**Kick-off: twin-tine, double-deep telescopic pallet fork**

Builders of stacker cranes want a ready load handler to bolt to their lifting carriage. It must serve two pallet rows on either side of the aisle, so one aisle can feed four rows. The crane does all the lifting. We plan 120 forks a year.

**Load and reach**
- 900 kg, centred on two support strips 716 mm apart, centre to centre.
- Row centres 1800 and 3500 mm from the aisle's middle, both sides. Retracted length 1700 mm.
- At the load: 30 m/min loaded, 35 m/min empty, 0.5 m/s².
- Sag under full load at most 15 mm in the first row and 50 mm in the second.
- Stopping place within ±5 mm of the taught position.

**Space**
- In the first row, and under any pallet being handled, nothing may hang more than 115 mm below the load face. When reaching through an empty first row to the second, 250 mm is free there.
- Load face at most 400 mm above the carriage's mounting plane; nothing more than 400 mm below it. Overall width at most 1400 mm.
- Mass at most 1400 kg.

**Interfaces**
- The carriage has four M20 positions per tine, on a rectangle 1570 mm along the stroke by 390 mm across, centred on the tine.
- The crane's cabinet supplies 400 V three-phase and 24 V DC, and holds the drive amplifiers, controller and emergency stop.
- The crane needs a signal that both tines are centred before it travels.

**Use**
- Dry warehouse, fenced aisle, two shifts a day.
- A jam must not overload the drives.
- If the fork overruns at full speed with a full load, it must be stopped before it reaches its mechanical ends.
- Routine wear must be taken up with the fork on the crane.

Processes and suppliers are open.

**Design reasoning**

**Three moving stages, but only two in the first row**

The second row settles the number of stages. Two moving stages would each travel 1750 mm, more than the 1700 mm retracted length, so nothing would overlap. Three travel 3500/3 = 1167 mm each, and two 1700 mm slides keep 533 mm of overlap. I put the stops at 1200 mm per stage, 3600 mm in all.

The first row settles the drive. With one motor extending all three stages together, the lowest slide would enter the first row on every cycle. Its stops hang 227 mm below the load face, and only 115 mm is free. So I use two motors. For the first row the lower slide stays at home, and the upper slide and top fork go 900 mm each. Their lowest point, a buffer block, is 101 mm below the load face. For the second row all three stages move, and 227 mm fits the 250 mm allowed.

A second motor riding on the lower slide would be simple, but its cables would flex on every cycle. I keep both motors on the base, and no cable runs to a slide.

**Moving the upper slide from the base**

Nine fixed pins stand 132 mm apart in each tine's base. They carry two gear rows side by side, each with five 36-tooth gears and four 30-tooth idlers, module 4. The first gear row drives a rack under the lower slide. A single central pinion would lose this 1671 mm rack after 836 mm of travel; with five gears, one is still in mesh at the stop.

In the second gear row each large gear is bolted to a sprocket. The sprockets engage the lower run of a 12B chain that the lower slide carries round two toothless wheels. Both ends of the loop are anchored to the upper slide, one directly and one through two narrow leaf chains. If motor 2 holds the sprockets while the lower slide moves, the upper slide advances by the same amount again. If motor 1 holds, motor 2 moves the upper slide alone. Two more leaf chains make the top fork repeat the upper slide's motion.

Motor 1 hangs under one tine and motor 2 under the other, turned half round. Cardan shafts join the tines. Motor and reducer are 485 mm long; pointing outward they would make the fork more than 2 m wide. Pointing inward, at opposite ends, they leave 1230 mm over the guards.

**Force and speed**

Each drive is a 2 kW servo, 9.55 N m at 2000 rpm, with a 50:1 planetary reducer and a 21:17 chain step. After losses the cross shaft gets 9.55 × 40.5 × 0.94 × 0.97 = 352 N m at 49 rpm.

- Motor 1 acts at 60 mm radius and gives 5.3 kN after 10 % gear loss. The moving mass felt at the lower slides is about 10 t, because the load moves three times as fast. At 0.5/3 m/s² that needs 1.7 kN plus friction. Top speed is 310 mm/s per stage, 56 m/min at the load.
- Motor 2 gives 5.0 kN at the upper slides. It feels about 4.1 t and needs 1.0 kN plus friction. Top speed is 328 mm/s, 39 m/min at the load.

A friction limiter on each cross shaft slips at 400 N m. That is 494 N m at the reducer, which is rated at 650. If both tines share evenly, each transfer chain then pulls 2.85 kN, a tenth of its breaking load; if one jams, its chain takes all 5.7 kN, a fifth. An encoder sits after each limiter, so a slip does not falsify the position.

**Rollers, tracks and sag**

The worst load is at the base with the fork in the second row. Each tine carries 4.4 kN at 3500 mm, and the roller groups' middles stand at 414 and 762 mm. The payload alone puts 4.4 × (3500 − 414)/348 = 39 kN on the outer group; the stages' own weight brings it to about 52 kN. The inner group holds down 44 kN on four 47 mm rollers, 11 kN each if they share evenly. Contact pressure is then about 890 MPa, so the tracks must be hardened. Both slides are 42CrMo4, with tracks induction-hardened and ground. Rollers are 35 mm on the spine and 32 mm in the top fork, where the load is about 2.5 kN each.

The lower slide is a channel 222 × 102 mm, open below for the gears, with a two-walled spine screwed and dowelled on top. The upper slide is a hat section 218 × 77 mm. Left solid, it would weigh 224 kg instead of about 100 and take the fork over its mass limit. The top fork is one bent 8 mm S355 plate with a 3 mm rubber pad.

Each roller has 0.3 mm of play in its groove. With all rollers on one line, the upper slide's play on the spine alone would let the load point drop 0.3 × (2333 − 820)/(820 − 380) = 1.0 mm. So the rollers that carry an extended slide are set up to 0.15 mm high or low, against the flank that loads them. Polyethylene blocks on shims guide each stage sideways with 0.1 mm of play a side.

**Making 120 a year**

This volume does not call for forging dies or castings. Plates are laser-cut, and side plates get their roller, pin and bearing seats in one set-up. Sheet parts are folded. Slides are milled and stress-relieved before their tracks are finished. The rows' gears are hobbed from 16MnCr5 and case-hardened. The spine's dowel holes are reamed through spine and slide together after the tracks are ground, so each stays with its partner.

Rollers, bearings, chains, servos, reducers, limiters and cardan shafts are bought. Rollers and bearings are sealed and greased for life.

**Stopping before the ends**

Slow-down switches trip when the lower slide is 150 mm from its stop, and end switches at 15 mm. At full speed the moving mass holds ½ × 10 000 × 0.31² = 480 J. A limiter set a tenth low still brakes with 6 kN, so it stops in 80 mm, plus 31 mm for an assumed 0.1 s delay. The buffers are sized only for the 30 mm/s creep speed. Four further switches report each lower slide and each top fork centred. Switch, encoder and motor cables end at one junction box per drive.

**Assembly and service**

One side plate receives pins, gears and shafts; the deck and second plate close the base. The lower slide, upper slide and top fork are then fed in from the ends, and the chains are joined with the slides run out. Drives and guards go on last. Jack screws move each return wheel 13 mm outward. That takes up 52 mm of chain in each tine, 1.1 % of its length, and I renew the chain at 1 %.

**Check against the brief**

- Load: 900 kg is the design load, to be proved in the sag test. Life in two shifts a day isn't shown: fatigue of slides, rollers, gears and chains must be worked out.
- Reach: both rows are reached on both sides, with 100 mm to the stops. Retracted length is 1700 mm. Met.
- Speed: met by calculation, with 39 m/min as the lower top speed against 35. Acceleration leaves 3.6 and 4.0 kN for friction and the rotors' inertia, both still to be calculated.
- Sag: estimated at 10 and 40 mm against 15 and 50. To be tested.
- Stopping place: lost motion is estimated at 6 mm, so each row is taught and approached from one side at creep speed. I expect about ±3 mm. To be tested.
- Height under the load face: 101 and 227 mm, unloaded. Met.
- Load face 355 mm above the mounting plane, guards 340 mm below it, width 1230 mm. Met.
- Mass: first estimated at 1160 kg; my sum by stages is nearer 1280. Both are under 1400, but the first fork must be weighed.
- Carriage bolts and supply: met, with four holes per tine on 1570 × 390 mm, 400 V motors and 24 V brakes.
- Centred signal: met. With one switch on the near lower slide and one on the far top fork, a broken chain in one tine could go unseen, and the crane could travel with a fork standing out. So each tine has a switch for its lower slide and one for its top fork, and the crane travels only while all four see their flags.
- Jam: met by the limiters. Even set a tenth high, they slip at 544 N m at the reducer, against 650.
- Overrun: with motor 1, 111 mm needed, 150 available. Motor 2 has no end switch of its own and relies on its encoders to hold it to the first row's stroke. Both to be tested with the crane's amplifiers. Each motor's brake must give 8.9 N m besides halting its rotor; its torque isn't specified yet. If a slow-down switch sticks on, a full-speed run by motor 1 would overload the buffers, and could drop the pallet. Every second-row stroke takes the lower slide 117 mm past the switching point, so I lay down that the crane's controller checks each time that the slow-down signal comes on, and otherwise bars the next such stroke. A switch that sticks in the very stroke of an overrun isn't caught. That stays open until a second pair of slow-down switches, on an input of its own, is added.
- Wear on the crane: met for the transfer and primary chains, with 1.1 and 1.9 % of take-up, but with a burden. The leaf chains' anchor bolts take up only 16 mm, 0.5 %; whether that is enough needs a wear sum. Four sprockets per tine must be reset each time the wheels have been moved 1 mm. Access to the guide blocks' shims is to be tested.

Some weak spots remain. The tip may swing about 7.6 mm to either side in the second row; if the buyer's ±5 mm also holds sideways, the guide blocks need less play or wider spacing. The gear rows are open and depend on the fenced aisle; the buyer has yet to confirm that its gate cuts the drives. A spare spine must be reamed with its slide.

design.py (build123d, millimetres) builds the pieces and their assembly, and ends with product, the parts list, where each made piece names the folder of its shop programs. Its other words: bodies: what moves as one, the first standing still; joins: how the copies of a body hold; joints: a tree, each at 0 in the pose drawn; stops: copies that meet at the end of a range; couples: gears, screws, belts and cables; cables: drawn only; order: each copy with the way it comes from, and how far; show: about six seconds of the product at work; stands: false if it is held, hung or bolted down; mounted: what a wall, door or bench holds; part_of: the larger machine; carries: the load of its use; yearly: how many are made in a year; spec: the ratings, loads, sizes and flows of such a product; drives: what moves each axis; tools: tool points with their payload; tolerances: datums, sizes and fits that matter, by piece. Part 1 of 4:

FILE: design.py
"""Twin-tine, double-deep telescopic pallet fork: 1700 long, strokes 1800 and 3500 to each side, 900 kg."""
import math
from collections import defaultdict

from build123d import *


# A tine's own axes: x along it from its middle, y across from its middle, z up from the underside of its feet.
LENGTH = 1700
TINE_PITCH = 716
FEET_Z = 340  # the guards hang this far below the feet
LOWER_STROKE, UPPER_STROKE = 1200, 1200  # centre to stop; the top fork repeats the upper slide, so the stops lie 70 past 3500 and its reserve of 30
FIRST_ROW, SECOND_ROW = 1800, 3500
PAYLOAD = 900
TRACK_PLAY = 0.3  # of a roller in its groove
STAGGER = TRACK_PLAY / 2  # the rollers that carry a slide when it is out stand against the flank that loads them, so that it doesn't tip by its play
CUP_BORE, CUP_FREE = -0.02, 0.03  # from the nominal size: a needle cup's N6 bore, and the cup before it is pressed in
PIN_PRESS, RING_PRESS = 0.03, 0.01  # a dowel's hole is reamed under size; a ball bearing's seat is k5
GUIDE_PLAY, GUIDE_RAMP = 0.1, (8, 2)  # a side; length and drop of a guide block's ends
SHIM_T = 0.5  # under each guide block; picked from 0.2 to 1 to set the play, and again after wear
DOWEL, DOWEL_SEAT = (6, 20), 10  # ISO 8734, and how deep it is pressed in
SHOULDER_PLAY = 0.2
CLEAR = {5: 5.5, 6: 6.6, 8: 9, 10: 11, 12: 13.5}  # clearance holes
HEAD_BORE = {6: 11, 8: 14, 10: 17.5}  # counterbores for ISO 4762
SINK = {5: 11.3, 6: 13.5, 8: 18, 10: 22.5}  # countersinks for ISO 10642
PITCH = {3: 0.5, 4: 0.7, 5: 0.8, 6: 1, 8: 1.25, 10: 1.5, 12: 1.75}
TAP_DEPTH = {3: 8, 4: 10, 5: 10, 6: 13, 8: 15, 10: 19}  # blind holes are drilled three pitches deeper
RACK_THREAD = 17  # M10 in the rack


def both(*values):
    """The values on both sides of the middle."""
    return sorted({s * v for v in values for s in (-1, 1)})


def staggered(z, level, low, high):
    """A row of rollers as (x, z): the low ones run on their groove's lower flank, the high ones on its upper."""
    return sorted((x, z + rise) for xs, rise in ((level, 0), (low, -STAGGER), (high, STAGGER)) for x in both(*xs))


# Gear rows
MODULE, PRESSURE_ANGLE, ROOT_FILLET = 4, 20, 1.4
BACKLASH, RACK_BACKLASH = 0.06, 0.2  # off each tooth: nine meshes in series lose 1.1; the rack's share covers the rollers' play
GEAR_TEETH, IDLER_TEETH, GEAR_W = 36, 30, 22
RACK_PITCH = math.pi * MODULE
GEAR_R, IDLER_R = MODULE * GEAR_TEETH / 2, MODULE * IDLER_TEETH / 2
PIN_STEP = 21 * RACK_PITCH / 2  # large gears stand 21 rack teeth apart, so all are in phase
PIN_X = [k * PIN_STEP for k in range(-4, 5)]
MIDDLE_PIN = len(PIN_X) // 2
PIN_Z, PIN_D, PIN_SEAT, PIN_THREAD = 87, 25, 8, 26
SHAFT_X, SHAFT_Z = 3 * PIN_STEP, PIN_Z - 2 * IDLER_R
RACK_ROW_Y, CHAIN_ROW_Y = 47, 22  # near faces of the row that drives the rack and of the row that drives the chain
NEEDLE_D, NEEDLE_W = 32, 20  # HK2520-2RS
NEEDLE_BORE = NEEDLE_D + CUP_BORE
WEB_HOLE_D, WEB_HOLE_R, WEB_HOLES = 18, 46, 8
SPROCKET_TEETH, SPROCKET_W, SPROCKET_HUB_D, SPROCKET_BOLT_R = 25, 11, 78, 31
SPROCKET_L = CHAIN_ROW_Y + SPROCKET_W / 2
SPIGOT_D, SPIGOT_PLAY, SPROCKET_BOLT_SINK, NEEDLE_SINK = 42, 0.03, 10, 1  # the sprocket's spigot carries its gear
HEAD_SLOT, SPROCKET_BOLT_HOLE = (19, 13.2), 10.5  # the gear holds each ISO 4017 M8 head by its flats, and the sprocket has room to be set
DRIVE_PIN, DRIVE_PIN_SEAT, DRIVE_PIN_R, DRIVE_PIN_ANGLE = (10, 30), 20, 30, 135  # ISO 8734, pressed into a sprocket that can be set
SETTING_HOLES = {2: (11, 0), 4: (12, 180)}  # by the pins from the row's middle: the gear's hole for the drive pin, and the turn that brings it there
TIMING_D, TIMING_R, TIMING_STEP = 3, 45, 5  # one timing hole for each of the five places in the row
COLLAR_D = 72
TOOTH_TIP, TOOTH_FLANK = 4.5, 25  # past the chain's centre line, and the flanks' angle
TOOTH_EASE = 2  # off each side of a tooth's tip, at 30 degrees: it leads the chain's plates on
TOOTH_EASE_H = TOOTH_EASE / math.tan(math.radians(30))
SLEEVE_D, SLEEVE_WALL, END_PLAY = 36, 5, 0.4
WASHER_D, LOOSE_BORE = 48, 25.2
PINION_HUB_D = 62
PINION_L = RACK_ROW_Y + GEAR_W - CHAIN_ROW_Y

# Chains to ISO 606: pitch, roller, inner width, plate thickness, plate height, pin, pin length, and the connecting link's extra length
CHAIN_12B = (19.05, 12.07, 11.68, 1.9, 16.1, 5.72, 22.7, 4.6)
CHAIN_16B = (25.4, 15.88, 17.02, 3.6, 21, 8.28, 36.1, 5.4)
CHAIN_STRETCH, CHAIN_WEAR = 0.0008, 0.01  # the middle of a new chain's length tolerance, and the wear at which it is renewed
CHAIN_PITCH, CHAIN_ROLLER = CHAIN_12B[0] * (1 + CHAIN_STRETCH), CHAIN_12B[1]
TRANSFER_CHAIN = (CHAIN_PITCH, *CHAIN_12B[1:])
SEAT_PLAY = 0.25  # of a chain roller in a tooth gap, on the radius
SPROCKET_SLACK = 0.5  # the transfer sprockets' gaps are longer by this, so that a roller has 0.45 each way
TRANSFER_LINKS, WHEEL_LINKS, END_LINKS = 174, 24, 2  # in the chain, round a whole return wheel, and drawn at an anchor
WHEEL_R = CHAIN_PITCH / 2 / math.sin(math.pi / WHEEL_LINKS)
# The transfer chain is anchored to the upper slide at both ends, crosswise: one end directly, the other by a tie chain on each side of it.
# Tie chain LL0822 to ISO 4347: pitch, plate height, waist, plate thickness, play, pin and width
TIE_CHAIN = (12.7, 10.9, 8, 1.55, 0.15, 4.45, 8)
TIE_PITCH, TIE_H, TIE_W = TIE_CHAIN[0], TIE_CHAIN[1], TIE_CHAIN[-1]
TIE_LINKS, TIE_Y = 99, 16.2
TIE_WHEEL_LINKS = math.pi / math.asin(TIE_PITCH / 2 / WHEEL_R)
TONGUE_T, TIE_EYE_D, CHAIN_EYE_D = 3, 4.5, 5.8  # a tongue takes the place of a tie chain's inner link; holes for the two chains' pins
YOKE_H, YOKE_T, YOKE_REACH = 10, 8, 12  # a yoke link; from the transfer chain's last pin to the tie chain's first
YOKE_PIN_L = 41  # the transfer chain's last two pins are extended on both sides
CHAIN_EYE_X, TIE_EYE_X, EYE_DROP = -545, 655, 18.5  # the anchors' pins along the upper slide, and under its roof
LOOP_X = ((TRANSFER_LINKS - WHEEL_LINKS / 2) * CHAIN_PITCH + YOKE_REACH + (TIE_LINKS - TIE_WHEEL_LINKS / 2) * TIE_PITCH + CHAIN_EYE_X - TIE_EYE_X) / 4  # the middles of the bends
WHEEL_X = LOOP_X - 0.5  # before the jack screws tension the chain
WHEEL_Z, CHAIN_SAG = 236, 0.1  # the chains hang on the top of their wheels
LIMITER_TEETH, REDUCER_TEETH, PRIMARY_LINKS, PRIMARY_CENTRES = 17, 21, 34, 189.8
# Leaf chain LH0822 to ISO 4347
LEAF_PITCH, LEAF_H, LEAF_WAIST, LEAF_PLATE, LEAF_PLAY, LEAF_PIN, LEAF_W = 12.7, 12.07, 10, 2.08, 0.15, 5.09, 11.1
LEAF_CHAIN = (LEAF_PITCH, LEAF_H, LEAF_WAIST, LEAF_PLATE, LEAF_PLAY, LEAF_PIN, LEAF_W)
LEAF_LINKS, LEAF_WRAP_LINKS, LEAF_END_LINKS = 239, 33, 3  # in one chain; of these, round its pulley and at each anchor
LEAF_SLACK, LEAF_SAG = 0.5, 0.05  # at rest it hangs on the top of its pulley

# Base
PLATE_Y, PLATE_T, PLATE_TOP, PLATE_BOTTOM = 113, 20, 225, -10
PLATE_OUT = PLATE_Y + PLATE_T
NOTCH_X, NOTCH_SLOPE = 680, 12
LUG_W, LUG_BOTTOM, LUG_CORNER, LUG_BOLT_X = 160, -100, 6, 62
FOOT_L, FOOT_W, FOOT_T, FOOT_HOLE_D, FOOT_HOLE_Y, FOOT_BOLT_X, FOOT_BOLT_SINK = 130, 455, 20, 22, 195, 35, 11
FOOT_X = (LENGTH - FOOT_L) / 2
BASE_ROLLER_D, BASE_ROLLER_W, BASE_ROLLER_Z, BASE_STUD = 47, 24, 197.5, 20
BASE_STUD_L, BASE_SHANK_L = 31, 17.5  # the plain shank fills the plate
PLATE_ROLLERS = staggered(BASE_ROLLER_Z, level=(112, 168), low=(386, 442), high=(706, 762, 818))
ROLLER_COLLAR = 1
NUT_SEAT_D, NUT_SEAT_DEPTH = 42, 1
END_ROLLER_D, END_ROLLER_W, END_ROLLER_X = 72, 20, 806
BASE_GUIDE_X = both(0, 283, 510, 625)
BASE_GUIDE_L, BASE_GUIDE_H, GUIDE_SCREW_X = 75, 36, 22
# Shoulder screws: diameter and length of shoulder, thread and head
BASE_GUIDE_SCREW, SLIDE_GUIDE_SCREW = (8, 16, 6, 11, 13, 5.5), (5, 10, 4, 8, 9, 4)
DECK_Z, DECK_T, DECK_FLANGE, DECK_SCREW_Z = 125, 2.5, 19.5, 113
CLINCH_SHANK, CLINCH_BODY = (6.4, 0.9), (8.7, 2)  # self-clinching nut M5
DECK_SLOT_L, DECK_SLOT_W = 1224, 146
DECK_SCREW_X = both(110, 300, 520, 690)
DECK_BOLT_X, DECK_BOLT_Y = (663, 717), -28  # two fixing bolts near each end
END_BLOCK_X, END_BLOCK_T, END_BLOCK_SCREW_Z, END_WINDOW = 758, 20, (55, 105), (70, 50)
DECK_L = 2 * END_BLOCK_X - END_BLOCK_T - 1
PAN_T, PAN_R, PAN_H = 2, 3, 88

# Cross shafts
BEARING_BORE, BEARING_D, BEARING_W = 35, 62, 14  # 6007-2RS
COVER_W, COVER_T, COVER_CORNER, COVER_SCREW, COVER_BORE, COVER_RECESS = 92, 8, 8, 34, 36, 55
COVER_SPIGOT, COVER_SPIGOT_D = PLATE_T - BEARING_W - 0.3, BEARING_D - 0.06
SHAFT_D, SHAFT_COLLAR_D, SHAFT_END_D, SHAFT_END_L, SHOULDER_Y = 40, 46, 32, 60, 143
STUB_D, STUB_L = 12, 72
PINION_KEY, END_KEY = (12, 8, 45), (10, 8, 50)  # DIN 6885 A: width, height, length
KEY_SEAT, KEY_TOP = 5, 3.3  # depth in the shaft and in the hub
PINION_KEY_Y, END_KEY_Y = 48, SHOULDER_Y + SHAFT_END_L / 2
HUB_D, HUB_L, HUB_SCREW_Z = 62, 65, 26
FLANGE_D, FLANGE_T, FLANGE_BOLT_R, FLANGE_BOLT_COUNT, FLANGE_PILOT_D, FLANGE_PILOT_H = 120, 12, 50.75, 8, 75, 2  # cardan flange 120 to ISO 7646
CARDAN_L, CARDAN_FLANGE_T = TINE_PITCH - 2 * (SHOULDER_Y + HUB_L), 9
YOKE_RELIEF_W, YOKE_RELIEF_R, YOKE_RELIEF_H = 30, 5, 25  # room for a nut at each corner of a flange yoke's ears
YOKE_RELIEF_WALLS = (10, 8.2)  # from the bolt; the nearer wall holds the nut by its flat
RING_D, READER_R, READER_SCREW = 81.5, 41, (14, 58)  # magnetic encoder

# Lower slide
LOWER_W, LOWER_BOTTOM, LOWER_TOP, LOWER_GROOVE_Y = 222, 150, 252, 86
LOWER_GROOVE_H = BASE_ROLLER_D + TRACK_PLAY
LEAD_IN = (12, 2)  # the grooves' mouths flare, so that rollers run in softly
POCKET_Y, POCKET_TOP = 76, 243
LOWER_WEB = LOWER_TOP - POCKET_TOP
SPINE_Y, SPINE_WALL, SPINE_TOP, SPINE_FLOOR = 38, 16, 314, 270
SPINE_SCREW_X, SPINE_END_SCREW_X, SPINE_SCREW_Y, SPINE_THREAD = both(70, 210, 350, 490, 630), 835, 28, 14  # M10, class 10.9, from below
SPINE_DOWEL, SPINE_DOWEL_SEAT, SPINE_DOWEL_X = (12, 26), 14, both(420, 560, 600)  # ISO 8734; they take the shear between spine and web
RAIL_L, RAIL_W, RAIL_RAMP = 1320, 10, (20, 2)  # the chain's rollers run on a keel below and a rib above; length and drop of their ends
RAIL_SCREW_X, RAIL_THREAD = both(120, 360, 600), 14  # M5
KEEL_Z, RIB_Z = WHEEL_Z - WHEEL_R + CHAIN_ROLLER / 2 + 0.2, WHEEL_Z + WHEEL_R - CHAIN_ROLLER / 2 - 0.2
WHEEL_WINDOW_X, WHEEL_WINDOW_W, WHEEL_WINDOW_R = (655, 830), 2 * (SPINE_Y - SPINE_WALL), 10.5  # as wide as the spine's channel
AXLE_L, AXLE_TAKE_UP, AXLE_TAKE_UP_AT = 142, 15, 5.5  # an axle slides 2 in and 13 out
AXLE_SCREW_Y = 61  # outside the spine's rollers, so that a driver reaches the axles' screws on the built fork
JACK_Y, JACK_L, JACK_REACH = 32, 40, 19.5  # screws that tension the chain, and from the axle to their blocks
WHEEL_RIM_W, WHEEL_HUB_D, WHEEL_HUB_L = 10.5, 50, WHEEL_WINDOW_W - 1
WHEEL_W, WHEEL_GROOVE_W, WHEEL_GROOVE_R = 42, 6, 63  # over the tie chains' treads; room for the transfer chain's plates
AXLE_FLAT_L = (AXLE_L - WHEEL_HUB_L) / 2
RACK_SEAT_L, RACK_SEAT_Z = 1400, 195  # it ends short of the wheels' axles
RACK_GAPS, RACK_SCREW_X, RACK_PIN_X = 133, both(55, 300, 595), both(335)  # screws and pins stand clear of the spine's rollers
RACK_L = RACK_GAPS * RACK_PITCH
RACK_H = RACK_SEAT_Z - (PIN_Z + GEAR_R - MODULE)
RACK_Y = RACK_ROW_Y + GEAR_W / 2
SPINE_ROLLER_D, SPINE_ROLLER_W, SPINE_ROLLER_Z, SPINE_STUD, STUD_PITCH = 35, 18, 294, 16, 1.5
SPINE_PILOT, SPINE_SEAT = (18, 5), 5.5  # the stud's plain shank, and the depth of its bored seat
SPINE_ROLLER_ROW = staggered(SPINE_ROLLER_Z, level=(110, 150, 545), low=(380, 420), high=(740, 780, 820))
SPINE_CROWN = {780: 0.05, 820: 0.12}  # the end rollers fall back by this, so that three share the load as the upper slide bends
SPINE_ROLLERS = [(x, z - SPINE_CROWN.get(abs(x), 0)) for x, z in SPINE_ROLLER_ROW]
SPINE_GUIDE_X = both(208, 482, 668)
GUIDE_L, GUIDE_H, SPINE_GUIDE_ROOM, FORK_GUIDE_ROOM = 70, 26, 20, 16

# Upper slide
UPPER_W, UPPER_BOTTOM, UPPER_TOP, UPPER_STEP_Z, UPPER_LEDGE_Z = 218, 264, 341, 276, 328
LIP_Y, CROWN_Y, CAVITY_Y, CAVITY_TOP = 66, 66, 40, 329
INNER_GROOVE_Y, INNER_GROOVE_H = SPINE_Y + SPINE_GUIDE_ROOM, SPINE_ROLLER_D + TRACK_PLAY
INNER_FLARE_R, INNER_FLARE_AT, INNER_FLARE = 30, (848, 27.7), (30, 5)  # the inner tracks' mouths: radius, centre, run and rise
BAR_W, BAR_T, BAR_END_X = 15, 9, 815  # anchor bar and tie anchor lie end to end under the roof
BAR_LUG_X, BAR_LUG_H, TONGUE_END = (-35, 8), 24, 6  # the bar's lug from its eye, and its height; from a tongue's eye to its end
BAR_SCREW_X = [6 * k * CHAIN_PITCH for k in range(-7, 8)]
LEAF_Y, PULLEY_X, PULLEY_Z = 75, 730, 298
PULLEY_TREAD_R, PULLEY_D, PULLEY_GROOVE = 2.5 * LEAF_PITCH, 81, 11.8  # a sheave to ISO 4347
PULLEY_R = PULLEY_TREAD_R + LEAF_H / 2 + LEAF_SAG  # the leaf chain's centre line
PULLEY_W, PULLEY_EDGE, PULLEY_PIN_D, PULLEY_PIN_L = 16, 0.3, 16, 36
PULLEY_NEEDLE_D, PULLEY_NEEDLE_W = 22, 16  # HK1616-2RS
PULLEY_BORE, PULLEY_PIN_HOLE = PULLEY_NEEDLE_D + CUP_BORE, PULLEY_PIN_D - PIN_PRESS
PULLEY_WINDOW_X, PULLEY_WINDOW_L, PULLEY_WINDOW_W = 750, 150, 17
SPARE_HOLES = [(545, -28), (572, -28), (599, -28), (775, 0)]
PLATE_RECESS, PLATE_RECESS_R, PLATE_RECESS_AT = (66, 40, 1), 6.5, (806, -35)  # for the type plate

# Top fork
FORK_L, FORK_Y, FORK_T, FORK_R, FORK_BOTTOM, FORK_TOP, FORK_CORNER = 1600, 113, 8, 18, 265, 352, 12
PAD_W, PAD_T = 186, 3
FORK_ROLLER_D, FORK_ROLLER_W, FORK_ROLLER_Z = 32, 14, 303
FORK_PILOT, FORK_ROLLER_SCREW = (16, 4), 10  # a plain shank in a reamed hole, drawn tight by a countersunk screw
FORK_ROLLERS = staggered(FORK_ROLLER_Z, level=(107, 240, 563, 600), low=(375, 412), high=(745, 782))
FORK_GUIDE_X = both(488, 672)
OUTER_GROOVE_Y, OUTER_GROOVE_H = FORK_Y - FORK_GUIDE_ROOM, FORK_ROLLER_D + TRACK_PLAY
FLOOR_FLARE, FLOOR_FLARE_R, FLOOR_FLARE_H = (20, 3), 6, OUTER_GROOVE_H - 1  # the outer grooves' floors fall away at their mouths, so that no roller meets a square end

# Stops and chain anchors: those of the near side; the far side's are turned half round
# The slow-down switches force the drives to creep speed, and the end switches cut them; each stage's buffers take a run at creep speed
STOP_L, STOP_W, STOP_H, BUFFER_BLOCK_H, STOP_SCREW_X = 64, 18, 14, 22, 13
BUFFER, FORK_BUFFER, BUFFER_Z = (18, 20, 6, 8), (12, 15, 4, 8), 12  # diameter, length, thread and its length; height on the block
LOWER_DOG_X, UPPER_DOG_X, LOWER_DOG_Y, LANE_Y = 815, 630, 82, 92.5
STOP_PIN_D, STOP_PIN_L, STOP_PIN_FLAT, STOP_PIN_HEAD, STOP_PIN_SCREW_R = 22, 60, 6, (46, 4), 16.5  # flush with the side plate
STOP_PIN_X, STOP_PIN_Z = LOWER_DOG_X - STOP_L / 2 - BUFFER[1] - LOWER_STROKE - STOP_PIN_FLAT, LOWER_BOTTOM - BUFFER_Z
LOWER_STOP_X = UPPER_DOG_X - STOP_L - BUFFER[1] - UPPER_STROKE
ANCHOR_X, ANCHOR_L, ANCHOR_W, ANCHOR_H, ANCHOR_SCREW, ANCHOR_SCREW_SINK = -795, 40, 36, 22, (10, 18), 9
ANCHOR_BOLT_L, CLEVIS_L, CLEVIS_W = 84, 30, 13
LEAF_SLOT, LEAF_EYE = (15, 4.4), 6  # for a leaf chain's inner link: depth and width, and from the pin to the mouth
FORK_ANCHOR_X, FORK_ANCHOR_L, FORK_ANCHOR_W, FORK_ANCHOR_DOWEL_X, FORK_ANCHOR_EASE = -756, 70, 32, -11, (4, 1)
FORK_ANCHOR_Y, FORK_ANCHOR_PIN_X = CROWN_Y + 1 + FORK_ANCHOR_W / 2, FORK_ANCHOR_L / 2 - LEAF_EYE
UPPER_STOP_X = FORK_ANCHOR_X + UPPER_STROKE + (FORK_ANCHOR_L + STOP_L) / 2 + FORK_BUFFER[1]
ANCHOR_EDGE = LEAF_Y - LIP_Y - 2  # from the bolt to the block's inner side
ANCHOR_BOLT_Z = PULLEY_Z - PULLEY_R - LOWER_TOP
ANCHOR_PIN_X = 2 * (PULLEY_X + LEAF_SLACK) - FORK_ANCHOR_X - FORK_ANCHOR_PIN_X + math.pi * PULLEY_R - LEAF_LINKS * LEAF_PITCH  # where the chain's length puts it

# Drives: x from the cross shaft, the guard toward -y
MOUNT_W, MOUNT_T, MOTOR_PLATE_T, MOTOR_PLATE_Y, MOTOR_PLATE_BOTTOM = 290, 12, 15, -140, -315
MOUNT_Z, REDUCER_Z = LUG_BOTTOM, SHAFT_Z - PRIMARY_CENTRES
PRIMARY_TAKE_UP, PRIMARY_TAKE_UP_AT = 12, -2  # the reducer slides 4 up and 8 down in slots
REDUCER_W, REDUCER_L, REDUCER_PILOT, REDUCER_BOLT_R, REDUCER_SHAFT_L, REDUCER_RATIO = 142, 250, 130, 82.5, 88, 50
MOTOR_W, MOTOR_L, MOTOR_FLANGE_T, MOTOR_PILOT, MOTOR_BOLT_R, MOTOR_SHAFT = 176, 235, 15, 114.3, 100, (35, 70)
MOTOR_TORQUE, MOTOR_RPM, SLIP_TORQUE = 9.55, 2000, 400
GUSSET_X, GUSSET_T, GUSSET_L, GUSSET_H, GUSSET_TOE = 130, 10, 260, 192, 25
PRIMARY_Y, PRIMARY_W = -190, 16.2
GUARD_W, GUARD_D, GUARD_T, GUARD_R, GUARD_TOP, GUARD_EAR = 226, 102, 2, 3, 98, 28
GUARD_SCREW_X, GUARD_SCREW_Z, GUARD_HOLE_D = 130, (-135, -295), 7
M6_WASHER, M8_WASHER, M12_WASHER = (6.4, 12, 1.6), (8.4, 16, 1.6), (13, 24, 2.5)
GUARD_EAR_Z = (-310, -120)
ANGLE_X, ANGLE_SIZE, ANGLE_BOLT_X, ANGLE_BOLT_Y = 68, (65, 100, 12), 108, 95  # its back
ANGLE_L = 2 * PLATE_Y - 1  # between the lugs
ANGLE_TOP = MOUNT_Z + ANGLE_SIZE[2]  # of its foot
BOX_X, BOX_SIZE, BOX_SCREW_Y = ANGLE_BOLT_X, (46, 130, 70), 50  # the junction box stands on one angle's foot, under the tine
BOX_INPUTS, BOX_EARTH = [(-11, -52), (-11, -34), (11, -34), (-11, -16), (11, -16)], (11, -52, 8)

# Switches
SHEET_T = 2
BRACKET_L, BRACKET_OUT, BRACKET_H, BRACKET_SLOT, BRACKET_SCREW = 80, 34, 26, (60, 12.5), (30, 19)
BRACKET_Z, END_BRACKET_X = 205, 640
LOW_BRACKET_Z, LOW_BRACKET_X = 130, 575
BRACKETS = [(x, BRACKET_Z) for x in both(0, END_BRACKET_X)] + [(x, LOW_BRACKET_Z) for x in (-LOW_BRACKET_X, 0, END_BRACKET_X)]  # places on a side plate
SWITCH_OUT, SWITCH_L, SWITCH_NOSE = 20, 70, 10
END_TRIP, SLOW_TRIP = 15, 150  # of the lower slide before its buffers meet either stop: end switches, slow-down switches
LIMIT_SWITCH_X = [LOWER_STROKE - LENGTH / 2 - trip for trip in (END_TRIP, SLOW_TRIP)]  # one of a pair toward each end; it trips when both have lost the slide
LIMIT_SWITCH_Z, SIGHT_SLOT = 92, (40, 12)  # they stand under the deck, each below a slot
FLAG_W, FLAG_OUT, FLAG_H, FLAG_SCREW = 36, 52, 26, (10, 17)
FORK_FLAG_Z = 266
LOWER_FLAG_X = {-1: END_BRACKET_X, 1: -END_BRACKET_X}  # by side; each stands over its centre switch when the slide is centred
LOWER_FLAG_Z = {-1: 256, 1: 229}  # a flag's underside; on +y its screws lie above it
CLIP_X, CLIP_SCREW_Z = both(100, 260, 520), 57  # for cable clips and the earth

# Slotted spring pins to ISO 8752, in drilled holes: diameter, length, wall and length of the tapered ends
CLOCKING_PIN = (5, 32, 1, 1)  # clocks a gear on its sprocket
RACK_PIN = (8, 70, 1.5, 2)  # through the lower slide's web and the seat into the gear rack
SPRING_PIN_SLOT = 0.6  # slot width, fitted

# Headed pins of the leaf chains' anchors, each kept by a clip in its groove
CHAIN_PIN_D = 5  # shank diameter
CHAIN_PIN_HEAD = (8, 1.6)  # diameter and height
CHAIN_PIN_SEAT = (8.5, 2)  # sunk in the fork anchor, clear of the upper slide's crown
CHAIN_PIN_GRIP = FORK_ANCHOR_W - CHAIN_PIN_SEAT[1]
CHAIN_PIN_PLAY, CHAIN_PIN_END = 0.2, 3  # from the cheek to the groove, and to the pin's end
E_CLIP_GROOVE, E_CLIP_D, E_CLIP_T, E_CLIP_MOUTH, E_CLIP_PLAY = 4, 9, 0.7, 3.3, 0.05  # DIN 6799

# Cable clip
P_CLIP_D = 12  # diameter of the cable, pipe or hose that it holds
P_CLIP_W = 12  # width of the steel band
P_CLIP_T = 0.8  # thickness of the band
P_CLIP_LINER = 1.5  # thickness of the rubber under the band
P_CLIP_BEND = 1.5  # inner radius of the upper leg's bend
P_CLIP_HOLE = 5.3  # screw hole
P_CLIP_HX = 13.5  # from the bundle's axis to the screw
P_CLIP_END = 19.5  # from the bundle's axis to the legs' end
P_CLIP_RUN = 5.9  # straight rubber on the lower leg
P_CLIP_ARC = 289  # how far the rubber goes round the loop
P_CLIP_WIDE = 14.4  # width over the rubber

# Ring terminal of the earth wire
EARTH_HOLE = 5.3  # hole in the palm
EARTH_B = 8.5  # palm width
EARTH_T = 1.7  # palm thickness
EARTH_L = 20  # length overall
EARTH_TUBE = 4.8  # tube diameter
EARTH_INNER = 3.1  # tube bore
EARTH_BARREL = 7  # tube length for the crimp

UP = (Align.CENTER, Align.CENTER, Align.MIN)
DOWN = (Align.CENTER, Align.CENTER, Align.MAX)
HALF_TURN = Rot(0, 0, 180)
ALONG_Y = Rot(-90, 0, 0)  # a piece's z along +y
AGAINST_Y = Rot(90, 0, 0)  # a piece's z along -y
FLIP = Rot(180, 0, 0)


def polar(r, degrees):
    return (r * math.cos(math.radians(degrees)), r * math.sin(math.radians(degrees)))


def round_pattern(r, count, start=0):
    return [polar(r, start + 360 * k / count) for k in range(count)]


def diagonal(points):
    """Points of the near side, and the same turned half round."""
    return [(s * x, s * y) for s in (1, -1) for x, y in points]


def mirrored(half):
    """A whole outline from its right half."""
    return half + [(-u, v) for u, v in reversed(half)]


def hole(d, depth):
    """A flat-bottomed hole, down from each current location."""
    Cylinder(d / 2, depth, align=DOWN, mode=Mode.SUBTRACT)


def tapped(d, depth=None):
    """A blind tapped hole, down from each current location."""
    depth = depth or TAP_DEPTH[d]
    hole(d, depth)
    hole(d - PITCH[d], depth + 3 * PITCH[d])


def countersunk(d, depth):
    hole(CLEAR[d], depth)
    Cone(CLEAR[d] / 2, SINK[d] / 2, (SINK[d] - CLEAR[d]) / 2, align=DOWN, mode=Mode.SUBTRACT)


def counterbored(d, sink, depth):
    hole(CLEAR[d], depth)
    hole(HEAD_BORE[d], sink)


def on(plane, points):
    """Locations at points of a plane."""
    return Locations(*[plane.location * Pos(*p) for p in points])


def above(z, points):
    return Locations(*[Pos(x, y, z) for x, y in points])


def below(z, points):
    return Locations(*[Pos(x, y, z) * FLIP for x, y in points])


def beside(y, points):
    """Locations on the face at y that looks away from the middle, at points (x, z)."""
    return Locations(*[Pos(x, y, z) * (ALONG_Y if y > 0 else AGAINST_Y) for x, z in points])


def turned(profile):
    """A closed profile of (radius, z), to be revolved about z."""
    with BuildSketch(Plane.XZ) as section:
        Polygon(*profile, align=None)
    return section.sketch


def ring_profile(bore, d, length, edge=0.5):
    r, R = bore / 2, d / 2
    return [(r + edge, 0), (R - edge, 0), (R, edge), (R, length - edge), (R - edge, length), (r + edge, length), (r, length - edge), (r, edge)]


def angle_section(out, high, t, r):
    """A bent angle with its outer corner at the origin: one leg along +u, one down along -v."""
    with BuildSketch() as section:
        Polygon((0, 0), (0, -high), (t, -high), (t, -t), (out, -t), (out, 0), align=None)
        fillet(section.vertices().sort_by_distance((0, 0, 0))[0], r + t)
        fillet(section.vertices().sort_by_distance((t, -t, 0))[0], r)
    return section.sketch


def channel_section(width, high, t, r):
    """A bent channel, open downward, with the outside of its web on v = 0."""
    with BuildSketch() as section:
        add(Pos(-width / 2, 0) * angle_section(width / 2, high, t, r))
        mirror(about=Plane.YZ)
    return section.sketch


def gear_outline(teeth):
    """Involute teeth, the first on +x."""
    pitch_r = MODULE * teeth / 2
    base_r = pitch_r * math.cos(math.radians(PRESSURE_ANGLE))
    root_r, tip_r = pitch_r - 1.25 * MODULE, pitch_r + MODULE

    def involute(r):
        angle = math.acos(min(1, base_r / r))
        return math.tan(angle) - angle

    def flank(r, tooth, side, beside=0):
        half = (RACK_PITCH / 2 - BACKLASH) / 2 / pitch_r + involute(pitch_r) - involute(r) + beside / r
        return polar(r, 360 * tooth / teeth + side * math.degrees(half))

    with BuildSketch() as outline:
        with BuildLine():
            for k in range(teeth):
                for side in (-1, 1):
                    RadiusArc(flank(root_r, k, side, ROOT_FILLET - 0.2), flank(root_r + ROOT_FILLET, k, side), -side * ROOT_FILLET)
                    ThreePointArc(flank(root_r + ROOT_FILLET, k, side), flank(pitch_r - 0.5, k, side), flank(tip_r, k, side))
                Line(flank(tip_r, k, -1), flank(tip_r, k, 1))
                Line(flank(root_r, k, 1, ROOT_FILLET - 0.2), flank(root_r, k + 1, -1, ROOT_FILLET - 0.2))
        make_face()
    return outline.sketch


def pitch_radius(chain, teeth):
    return chain[0] / 2 / math.sin(math.pi / teeth)


def tooth_gap(chain, slack=0):
    """The room of one chain roller, centred on the origin and open toward +x; slack draws it out along the chain."""
    seat, half = chain[1] / 2 + SEAT_PLAY, slack / 2
    x, y = polar(seat, 90 + TOOTH_FLANK)
    reach = TOOTH_TIP + 1
    mouth = half + y + (reach - x) * math.tan(math.radians(TOOTH_FLANK))
    with BuildSketch() as gap:
        with BuildLine():
            if slack:
                RadiusArc((x, y + half), (-seat, half), -seat)
                Line((-seat, half), (-seat, -half))
                RadiusArc((-seat, -half), (x, -y - half), -seat)
            else:
                ThreePointArc((x, y), (-seat, 0), (x, -y))
            Polyline((x, -y - half), (reach, -mouth), (reach, mouth), (x, y + half))
        make_face()
    return gap.sketch


def sprocket_outline(chain, teeth, slack=0):
    """The first gap lies on +x."""
    r, gap = pitch_radius(chain, teeth), tooth_gap(chain, slack)
    with BuildSketch() as outline:
        Circle(r + TOOTH_TIP)
        with PolarLocations(r, teeth):
            add(gap, mode=Mode.SUBTRACT)
    return outline.sketch


def keyed_bore(d, key):
    """A bore with its keyway on +x, to DIN 6885."""
    with BuildSketch() as bore:
        Circle(d / 2)
        Rectangle(d / 2 + KEY_TOP, key[0], align=(Align.MIN, Align.CENTER))
    return bore.sketch


def groove_outline(z, high):
    """A roller groove along a slide, flared at both ends."""
    end, (run, rise) = LENGTH / 2, LEAD_IN
    half = [(end - run, z - high / 2), (end, z - high / 2 - rise), (end, z + high / 2 + rise), (end - run, z + high / 2)]
    with BuildSketch() as groove:
        Polygon(*mirrored(half), align=None)
    return groove.sketch


def pairs(centres, offset):
    return [x + s * offset for x in centres for s in (-1, 1)]


# ---------------------------------------------------------------- Base

def side_plate_outline():
    lug = [(SHAFT_X - LUG_W / 2, PLATE_BOTTOM), (SHAFT_X - LUG_W / 2, LUG_BOTTOM + LUG_CORNER), (SHAFT_X - LUG_W / 2 + LUG_CORNER, LUG_BOTTOM),
           (SHAFT_X + LUG_W / 2 - LUG_CORNER, LUG_BOTTOM), (SHAFT_X + LUG_W / 2, LUG_BOTTOM + LUG_CORNER), (SHAFT_X + LUG_W / 2, PLATE_BOTTOM)]
    return mirrored(lug + [(NOTCH_X, PLATE_BOTTOM), (NOTCH_X + NOTCH_SLOPE, FOOT_T), (LENGTH / 2, FOOT_T), (LENGTH / 2, PLATE_TOP)])


END_ROLLER_Z = LOWER_BOTTOM - END_ROLLER_D / 2
PLATE_END_ROLLERS = [(x, END_ROLLER_Z) for x in both(END_ROLLER_X)]
PLATE_PINS = [(x, PIN_Z) for x in PIN_X]
PLATE_BEARINGS = [(x, SHAFT_Z) for x in both(SHAFT_X)]
COVER_SCREWS = [(x, y) for x in both(COVER_SCREW) for y in both(COVER_SCREW)]
PLATE_COVER_SCREWS = [(x + u, z + v) for x, z in PLATE_BEARINGS for u, v in COVER_SCREWS]
PLATE_GUIDE_SCREWS = [(x, BASE_ROLLER_Z) for x in pairs(BASE_GUIDE_X, GUIDE_SCREW_X)]
PLATE_BLOCK_SCREWS = [(x, z) for x in both(END_BLOCK_X) for z in END_BLOCK_SCREW_Z]
PLATE_DECK_SCREWS = [(x, DECK_SCREW_Z) for x in DECK_SCREW_X]
PLATE_BRACKET_SCREWS = [(x + u, z - BRACKET_SCREW[1]) for x, z in BRACKETS for u in both(BRACKET_SCREW[0])]
PLATE_READER_SCREWS = [(x, SHAFT_Z + READER_SCREW[1]) for x in pairs(both(SHAFT_X), READER_SCREW[0])]
PLATE_STOP_PIN, PLATE_STOP_SCREW = (STOP_PIN_X, STOP_PIN_Z), (STOP_PIN_X, STOP_PIN_Z + STOP_PIN_SCREW_R)
STOP_PIN_SEAT_D = STOP_PIN_HEAD[0] + 0.5
PLATE_CLIP_SCREWS = [(x, CLIP_SCREW_Z) for x in CLIP_X]
PLATE_SWITCH_SCREWS = [(x, LIMIT_SWITCH_Z - BRACKET_SCREW[1]) for x in pairs(both(*LIMIT_SWITCH_X), BRACKET_SCREW[0])]
PLATE_EDGE_SCREWS = [(x, FOOT_T) for x in pairs(both(FOOT_X), FOOT_BOLT_X)] + [(x, LUG_BOTTOM) for x in pairs(both(SHAFT_X), LUG_BOLT_X)]


def make_side_plate():
    """Its inner face lies on z = 0, and y is the height."""
    with BuildPart() as plate:
        with BuildSketch():
            Polygon(*side_plate_outline(), align=None)
        extrude(amount=PLATE_T)
        with above(PLATE_T, PLATE_ROLLERS + PLATE_END_ROLLERS):
            hole(BASE_STUD, PLATE_T)
            hole(NUT_SEAT_D, NUT_SEAT_DEPTH)
        with above(PLATE_T, PLATE_PINS + PLATE_BLOCK_SCREWS):
            hole(CLEAR[10], PLATE_T)
        with above(PLATE_T, PLATE_BEARINGS):
            hole(BEARING_D, PLATE_T)
        with above(PLATE_T, PLATE_COVER_SCREWS):
            hole(8, PLATE_T)
        with above(PLATE_T, PLATE_DECK_SCREWS):
            hole(CLEAR[5], PLATE_T)
        with above(PLATE_T, [PLATE_STOP_PIN]):
            hole(STOP_PIN_D, PLATE_T)
            hole(STOP_PIN_SEAT_D, STOP_PIN_HEAD[1])
        with above(PLATE_T - STOP_PIN_HEAD[1], [PLATE_STOP_SCREW]):
            tapped(5)
        with above(PLATE_T, PLATE_BRACKET_SCREWS):
            tapped(5)
        with below(0, PLATE_PINS):
            hole(PIN_D, PIN_SEAT)
        with below(0, PLATE_GUIDE_SCREWS):
            tapped(6)
        with below(0, PLATE_READER_SCREWS):
            tapped(3)
        with below(0, PLATE_CLIP_SCREWS + PLATE_SWITCH_SCREWS):
            tapped(5)
        with Locations(*[Pos(x, y, PLATE_T / 2) * AGAINST_Y for x, y in PLATE_EDGE_SCREWS]):
            tapped(10)
    return plate.part


FOOT_BOLTS = [(x, y) for x in both(FOOT_BOLT_X) for y in both(PLATE_Y + PLATE_T / 2)]


def make_foot():
    """The outer holes take the crane's M20 bolts."""
    with BuildPart() as foot:
        with BuildSketch():
            RectangleRounded(FOOT_L, FOOT_W, 3)
            with Locations(*[(0, y) for y in both(FOOT_HOLE_Y)]):
                Circle(FOOT_HOLE_D / 2, mode=Mode.SUBTRACT)
        extrude(amount=FOOT_T)
        with below(0, FOOT_BOLTS):
            counterbored(10, FOOT_BOLT_SINK, FOOT_T)
    return foot.part


END_BLOCK_H = DECK_Z - FOOT_T
END_BLOCK_SCREWS = [z - FOOT_T - END_BLOCK_H / 2 for z in END_BLOCK_SCREW_Z]


def make_end_block():
    with BuildPart() as block:
        with BuildSketch():
            Rectangle(2 * PLATE_Y, END_BLOCK_H)
            RectangleRounded(*END_WINDOW, 10, mode=Mode.SUBTRACT)
        extrude(amount=END_BLOCK_T)
        with Locations(*[Pos(s * PLATE_Y, y, END_BLOCK_T / 2) * Rot(0, s * 90, 0) for s in (-1, 1) for y in END_BLOCK_SCREWS]):
            tapped(10)
    return block.part


DECK_NUTS = [(x, DECK_SCREW_Z - DECK_Z) for x in DECK_SCREW_X]
DECK_BOLTS = diagonal([(x, DECK_BOLT_Y) for x in DECK_BOLT_X])

def make_deck():
    section = channel_section(2 * PLATE_Y, DECK_FLANGE, DECK_T, DECK_T)
    with BuildPart() as deck:
        extrude(Plane.YZ * section, amount=DECK_L / 2, both=True)
        with BuildSketch():
            RectangleRounded(DECK_SLOT_L, DECK_SLOT_W, 12)
            with Locations(*[(x, SWITCH_OUT - PLATE_Y) for x in both(*LIMIT_SWITCH_X)]):
                SlotOverall(*SIGHT_SLOT)
        extrude(amount=-DECK_T, mode=Mode.SUBTRACT)
        with above(0, DECK_BOLTS):
            hole(CLEAR[10], DECK_T)
        for y in both(PLATE_Y):
            with beside(y, DECK_NUTS):
                hole(CLINCH_SHANK[0], DECK_T)
    return deck.part


LUG_BOLTS = [(x, y) for x in both(LUG_BOLT_X) for y in both(PLATE_Y + PLATE_T / 2)]
PAN_W = LUG_W + 2 * PAN_T + 2


def make_pinion_pan():
    """Closes the lugs that carry no drive; drawn upside down."""
    section = channel_section(PAN_W, PAN_H, PAN_T, PAN_R)
    with BuildPart() as pan:
        extrude(Plane.XZ * section, amount=PLATE_OUT, both=True)
        with above(0, LUG_BOLTS):
            hole(CLEAR[10], PAN_T)
    return pan.part


def guide_block(length, high, thick, screw):
    """Hangs on two shoulder screws, so that no preload creeps away."""
    (run, rise), (shoulder, grip, _, _, head, _) = GUIDE_RAMP, screw
    with BuildPart() as block:
        with BuildSketch(Plane.XZ):
            Polygon(*mirrored([(length / 2, 0), (length / 2, thick - rise), (length / 2 - run, thick)]), align=None)
        extrude(amount=high / 2, both=True)
        with above(thick, [(x, 0) for x in both(GUIDE_SCREW_X)]):
            hole(shoulder + SHOULDER_PLAY, thick)
            hole(head + 1, thick - grip)
    return block.part


BASE_GUIDE = (BASE_GUIDE_L, BASE_GUIDE_H, PLATE_Y - LOWER_GROOVE_Y - SHIM_T - GUIDE_PLAY, BASE_GUIDE_SCREW)
SPINE_GUIDE = (GUIDE_L, GUIDE_H, SPINE_GUIDE_ROOM - SHIM_T - GUIDE_PLAY, SLIDE_GUIDE_SCREW)
SLIDE_GUIDE = (GUIDE_L, GUIDE_H, FORK_GUIDE_ROOM - SHIM_T - GUIDE_PLAY, SLIDE_GUIDE_SCREW)


def make_base_guide():
    return guide_block(*BASE_GUIDE)


def make_spine_guide():
    return guide_block(*SPINE_GUIDE)


def make_slide_guide():
    """The top fork's; its shims also take up the scatter of the folded flanges."""
    return guide_block(*SLIDE_GUIDE)


def guide_shim(length, high, screw):
    """Clamped by the screws' shoulders."""
    with BuildPart() as shim:
        with BuildSketch():
            RectangleRounded(length, high, 1)
            with Locations(*[(x, 0) for x in both(GUIDE_SCREW_X)]):
                Circle((screw[2] + SHOULDER_PLAY) / 2, mode=Mode.SUBTRACT)
        extrude(amount=SHIM_T)
    return shim.part


def make_base_shim():
    return guide_shim(BASE_GUIDE_L, BASE_GUIDE_H, BASE_GUIDE_SCREW)


def make_slide_shim():
    return guide_shim(GUIDE_L, GUIDE_H, SLIDE_GUIDE_SCREW)


STOP_PIN_FLAT_L = STOP_PIN_L - PLATE_T - 18


def make_stop_pin():
    """Its head's face lies on z = 0. It goes in from outside once the lower slide is in; the buffer meets its flat, and the screw clocks it."""
    (head, thick), r = STOP_PIN_HEAD, STOP_PIN_D / 2 - 0.02
    section = turned([(0, 0), (head / 2, 0), (head / 2, -thick), (r, -thick), (r, 1 - STOP_PIN_L), (r - 1, -STOP_PIN_L), (0, -STOP_PIN_L)])
    with BuildPart() as pin:
        revolve(section, Axis.Z)
        with Locations((STOP_PIN_FLAT, 0, -STOP_PIN_L)):
            Box(STOP_PIN_D, STOP_PIN_D, STOP_PIN_FLAT_L, align=(Align.MIN, Align.CENTER, Align.MIN), mode=Mode.SUBTRACT)
        with above(0, [(0, STOP_PIN_SCREW_R)]):
            countersunk(5, thick)
    return pin.part


# ---------------------------------------------------------------- Gear rows

PIN_L = 2 * (PLATE_Y + PIN_SEAT)
SPROCKET_R = pitch_radius(CHAIN_12B, SPROCKET_TEETH)
SPROCKET_BOLTS = round_pattern(SPROCKET_BOLT_R, 4)
SPROCKET_HEADS = [place * Rot(0, 0, 90) for place in PolarLocations(SPROCKET_BOLT_R, len(SPROCKET_BOLTS))]  # a flat of each faces the bore
SPROCKET_PIN = polar(SPROCKET_BOLT_R, 45)
SPROCKET_PIN_DEPTH = CLOCKING_PIN[1] - GEAR_W + 2
DRIVE_PIN_AT = polar(DRIVE_PIN_R, DRIVE_PIN_ANGLE)
GEAR_SETTING_HOLES = [(d, polar(DRIVE_PIN_R, DRIVE_PIN_ANGLE - turn)) for d, turn in SETTING_HOLES.values()]
SPROCKET_BORE_L = SPROCKET_L + GEAR_W
WEB_HOLE_AT = round_pattern(WEB_HOLE_R, WEB_HOLES, 180 / WEB_HOLES)
LONG_SLEEVE_L = PLATE_Y - SPROCKET_W / 2 - END_PLAY
SHORT_SLEEVE_L = PLATE_Y - RACK_ROW_Y - GEAR_W - END_PLAY
WASHER_T = RACK_ROW_Y - CHAIN_ROW_Y - GEAR_W - END_PLAY
COLLAR_L = SPROCKET_L - END_PLAY
PINION_SCREW_Z = (GEAR_W + PINION_L) / 2
TOOTH_CORNERS = [[(-TOOTH_EASE_H, s * SPROCKET_W / 2), (TOOTH_EASE_H, s * SPROCKET_W / 2), (TOOTH_EASE_H, s * (SPROCKET_W / 2 - 2 * TOOTH_EASE))]
                 for s in (-1, 1)]  # what comes off a tooth's sides, from the middle of its tip


def make_gear_pin():
    with BuildPart() as pin:
        Cylinder(PIN_D / 2, PIN_L)
        chamfer(pin.edges().filter_by(GeomType.CIRCLE), 1)
        with Locations(Pos(0, 0, PIN_L / 2), Pos(0, 0, -PIN_L / 2) * FLIP):
            tapped(10, PIN_THREAD)
    return pin.part


def bore_lead_ins(d, length):
    with Locations(Pos(0, 0, length), FLIP):
        Cone(d / 2, d / 2 + 0.5, 0.5, align=DOWN, mode=Mode.SUBTRACT)


def pierced_gear(bore):
    outline = gear_outline(GEAR_TEETH)
    with BuildPart() as gear:
        extrude(outline, amount=GEAR_W, dir=(0, 0, 1))
        Hole(bore / 2)
        bore_lead_ins(bore, GEAR_W)
        with above(GEAR_W, WEB_HOLE_AT):
            hole(WEB_HOLE_D, GEAR_W)
    return gear.part


def make_large_gear():
    return pierced_gear(NEEDLE_BORE)


def make_sprocket_gear():
    """The chain row's large gear: it sits on its sprocket's spigot, bolted to the hub. The middle one is pinned; on the others a pin in a wider hole bounds the setting."""
    blank = pierced_gear(SPIGOT_D)
    with BuildPart() as gear:
        add(blank)
        with above(GEAR_W, SPROCKET_BOLTS):
            hole(CLEAR[8], GEAR_W)
        with BuildSketch(Plane.XY.offset(GEAR_W)):
            with Locations(SPROCKET_HEADS):
                SlotOverall(*HEAD_SLOT)
        extrude(amount=-SPROCKET_BOLT_SINK, mode=Mode.SUBTRACT)
        with above(GEAR_W, [SPROCKET_PIN]):
            hole(CLOCKING_PIN[0], GEAR_W)
        for d, point in GEAR_SETTING_HOLES:
            with above(GEAR_W, [point]):
                hole(d, GEAR_W)
    return gear.part


def make_idler():
    outline = gear_outline(IDLER_TEETH)
    with BuildPart() as gear:
        extrude(outline, amount=GEAR_W, dir=(0, 0, 1))
        Hole(NEEDLE_BORE / 2)
        bore_lead_ins(NEEDLE_BORE, GEAR_W)
    return gear.part


def make_pinion():
    outline, bore = gear_outline(IDLER_TEETH), keyed_bore(SHAFT_D, PINION_KEY)
    with BuildPart() as gear:
        extrude(outline, amount=GEAR_W, dir=(0, 0, 1))
        Cylinder(PINION_HUB_D / 2, PINION_L, align=UP)
        extrude(bore, amount=PINION_L, dir=(0, 0, 1), mode=Mode.SUBTRACT)
        bore_lead_ins(SHAFT_D, PINION_L)
        with Locations(Pos(PINION_HUB_D / 2, 0, PINION_SCREW_Z) * Rot(0, 90, 0)):
            hole(8, PINION_HUB_D / 2)
    return gear.part


def make_transfer_sprocket():
    """For chain 12B-1; two sealed needle cups lie in its one bore.

    The row is timed when the first timing hole from the hub stands straight up on the first sprocket, the second on the second, and so on.
    """
    outline, tip = sprocket_outline(CHAIN_12B, SPROCKET_TEETH, SPROCKET_SLACK), SPROCKET_R + TOOTH_TIP
    eases = [turned([(r + tip, z + SPROCKET_W / 2) for r, z in corner]) for corner in TOOTH_CORNERS]
    with BuildPart() as sprocket:
        extrude(outline, amount=SPROCKET_W, dir=(0, 0, 1))
        for ease in eases:
            revolve(ease, Axis.Z, mode=Mode.SUBTRACT)
        Cylinder(SPROCKET_HUB_D / 2, SPROCKET_L, align=UP)
        Cylinder((SPIGOT_D - SPIGOT_PLAY) / 2, SPROCKET_BORE_L, align=UP)
        Hole(NEEDLE_BORE / 2)
        bore_lead_ins(NEEDLE_BORE, SPROCKET_BORE_L)
        with above(SPROCKET_L, SPROCKET_BOLTS):
            hole(SPROCKET_BOLT_HOLE, SPROCKET_L)
        with above(SPROCKET_L, [SPROCKET_PIN]):
            hole(CLOCKING_PIN[0], SPROCKET_PIN_DEPTH)
        with above(SPROCKET_L, [DRIVE_PIN_AT]):
            hole(DRIVE_PIN[0] - PIN_PRESS, DRIVE_PIN_SEAT + 2)
        with above(SPROCKET_W, TIMING_HOLES):
            hole(TIMING_D, SPROCKET_W)
    return sprocket.part


def sleeve(length):
    with BuildPart() as tube:
        Cylinder(SLEEVE_D / 2, length, align=UP)
        Hole(SLEEVE_D / 2 - SLEEVE_WALL)
    return tube.part


def make_long_sleeve():
    return sleeve(LONG_SLEEVE_L)


def make_short_sleeve():
    return sleeve(SHORT_SLEEVE_L)


def make_idler_collar():
    section = turned(ring_profile(LOOSE_BORE, COLLAR_D, COLLAR_L))
    with BuildPart() as collar:
        revolve(section, Axis.Z)
    return collar.part


def make_thrust_washer():
    with BuildPart() as washer:
        Cylinder(WASHER_D / 2, WASHER_T, align=UP)
        Hole(LOOSE_BORE / 2)
    return washer.part


# ---------------------------------------------------------------- Cross shafts

def shaft_half(end_d, end_l):
    """(radius, z) from the collar out to one end; the seats of pinion and hubs are h6."""
    steps = [(SHAFT_COLLAR_D, CHAIN_ROW_Y), (SHAFT_D - 0.02, PLATE_Y), (BEARING_BORE + RING_PRESS, SHOULDER_Y), (end_d - 0.02, SHOULDER_Y + end_l)]
    points = []
    for (d, z), (next_d, _) in zip(steps, steps[1:] + [(0, 0)]):
        points += [(d / 2, z - 0.5), (d / 2 - 0.5, z), (next_d / 2, z)]
    return points


DRIVE_SHAFT_KEYS = [(SHAFT_D, PINION_KEY, PINION_KEY_Y)] + [(SHAFT_END_D, END_KEY, z) for z in both(END_KEY_Y)]
STUB_SHAFT_KEYS = [(SHAFT_D, PINION_KEY, z) for z in both(PINION_KEY_Y)] + [(SHAFT_END_D, END_KEY, END_KEY_Y)]


def input_shaft(back_end, keys):
    section = turned([(r, -z) for r, z in reversed(shaft_half(*back_end))] + shaft_half(SHAFT_END_D, SHAFT_END_L))
    with BuildPart() as shaft:
        revolve(section, Axis.Z)
        for d, (wide, high, long), z in keys:
            with BuildSketch(Plane.YZ.offset(d / 2 - KEY_SEAT)):
                with Locations((0, z)):
                    SlotOverall(long, wide, rotation=90)
            extrude(amount=high, mode=Mode.SUBTRACT)
    return shaft.part


def make_drive_shaft():
    """From the torque limiter to the cardan shaft."""
    return input_shaft((SHAFT_END_D, SHAFT_END_L), DRIVE_SHAFT_KEYS)


def make_stub_shaft():
    """From the cardan shaft through the other tine; a tachometer can be held to its stub."""
    return input_shaft((STUB_D, STUB_L), STUB_SHAFT_KEYS)


def make_bearing_cover():
    """Its spigot stops the outer ring only, and leaves it 0.3 to float."""
    with BuildPart() as cover:
        with BuildSketch():
            RectangleRounded(COVER_W, COVER_W, COVER_CORNER)
        extrude(amount=COVER_T)
        Cylinder(COVER_SPIGOT_D / 2, COVER_SPIGOT, align=DOWN)
        Hole(COVER_BORE / 2)
        hole(COVER_RECESS, COVER_SPIGOT)
        with above(COVER_T, COVER_SCREWS):
            countersunk(8, COVER_T)
    return cover.part


FLANGE_BOLTS = round_pattern(FLANGE_BOLT_R, FLANGE_BOLT_COUNT, 180 / FLANGE_BOLT_COUNT)
HUB_OUTSIDE = [(HUB_D / 2 - 1, 0), (HUB_D / 2, 1), (HUB_D / 2, HUB_L - FLANGE_T), (FLANGE_D / 2, HUB_L - FLANGE_T), (FLANGE_D / 2, HUB_L),
               (FLANGE_PILOT_D / 2 - 0.02, HUB_L), (FLANGE_PILOT_D / 2 - 0.02, HUB_L + FLANGE_PILOT_H)]


def make_cardan_hub():
    section, bore = turned([(0, 0), *HUB_OUTSIDE, (0, HUB_L + FLANGE_PILOT_H)]), keyed_bore(SHAFT_END_D, END_KEY)
    with BuildPart() as hub:
        revolve(section, Axis.Z)
        extrude(bore, amount=HUB_L + FLANGE_PILOT_H, dir=(0, 0, 1), mode=Mode.SUBTRACT)
        bore_lead_ins(SHAFT_END_D, HUB_L + FLANGE_PILOT_H)
        with above(HUB_L, FLANGE_BOLTS):
            hole(CLEAR[10], FLANGE_T)
        with Locations(Pos(HUB_D / 2, 0, HUB_SCREW_Z) * Rot(0, 90, 0)):
            hole(8, HUB_D / 2)
    return hub.part


# ---------------------------------------------------------------- Slides

def stop_screws(places):
    return [(u, y) for x, y in places for u in pairs([x], STOP_SCREW_X)]


def stop_holes(face, z, places):
    """Two screws and a dowel for each block, on a face that looks up or down."""
    with face(z, stop_screws(places)):
        tapped(6)
    with face(z, places):
        hole(DOWEL[0] - PIN_PRESS, DOWEL_SEAT + 2)


LOWER_DOGS, LOWER_STOPS = diagonal([(LOWER_DOG_X, -LOWER_DOG_Y)]), diagonal([(LOWER_STOP_X, -LANE_Y)])
UPPER_DOGS, UPPER_STOPS = diagonal([(UPPER_DOG_X, -LANE_Y)]), diagonal([(UPPER_STOP_X, -LANE_Y)])
RACK_SEAT_H = POCKET_TOP - RACK_SEAT_Z
RACK_PIN_DEPTH = RACK_PIN[1] - LOWER_WEB - RACK_SEAT_H + 2
SPINE_SCREWS, SPINE_END_SCREWS, SPINE_DOWELS = ([(x, y) for x in xs for y in both(SPINE_SCREW_Y)] for xs in (SPINE_SCREW_X, both(SPINE_END_SCREW_X), SPINE_DOWEL_X))
RAIL_SCREWS = [(x, 0) for x in RAIL_SCREW_X]
WHEEL_WINDOWS = [(x, 0) for x in both(sum(WHEEL_WINDOW_X) / 2)]
WHEEL_WINDOW = (WHEEL_WINDOW_X[1] - WHEEL_WINDOW_X[0], WHEEL_WINDOW_W, WHEEL_WINDOW_R)
AXLE_SCREWS = [(x, y) for x in both(WHEEL_X) for y in both(AXLE_SCREW_Y)]
AXLE_SLOTS = [(x, y) for x in both(WHEEL_X + AXLE_TAKE_UP_AT) for y in both(AXLE_SCREW_Y)]
ANCHOR_SCREWS = [(x, -ANCHOR_SCREW[1]) for x in both(ANCHOR_SCREW[0])]
LOWER_ANCHOR_SCREWS = diagonal([(ANCHOR_X + x, y - LEAF_Y) for x, y in ANCHOR_SCREWS])
JACK_BLOCKS = [(x, y) for x in both(WHEEL_X - JACK_REACH - STOP_L / 2) for y in both(JACK_Y)]
LOWER_FLAG_SCREWS = {-1: [(x, LOWER_FLAG_Z[-1] + SHEET_T - FLAG_SCREW[1]) for x in pairs([LOWER_FLAG_X[-1]], FLAG_SCREW[0])],
                     1: [(x, LOWER_FLAG_Z[1] + FLAG_SCREW[1]) for x in pairs([LOWER_FLAG_X[1]], FLAG_SCREW[0])]}  # by side
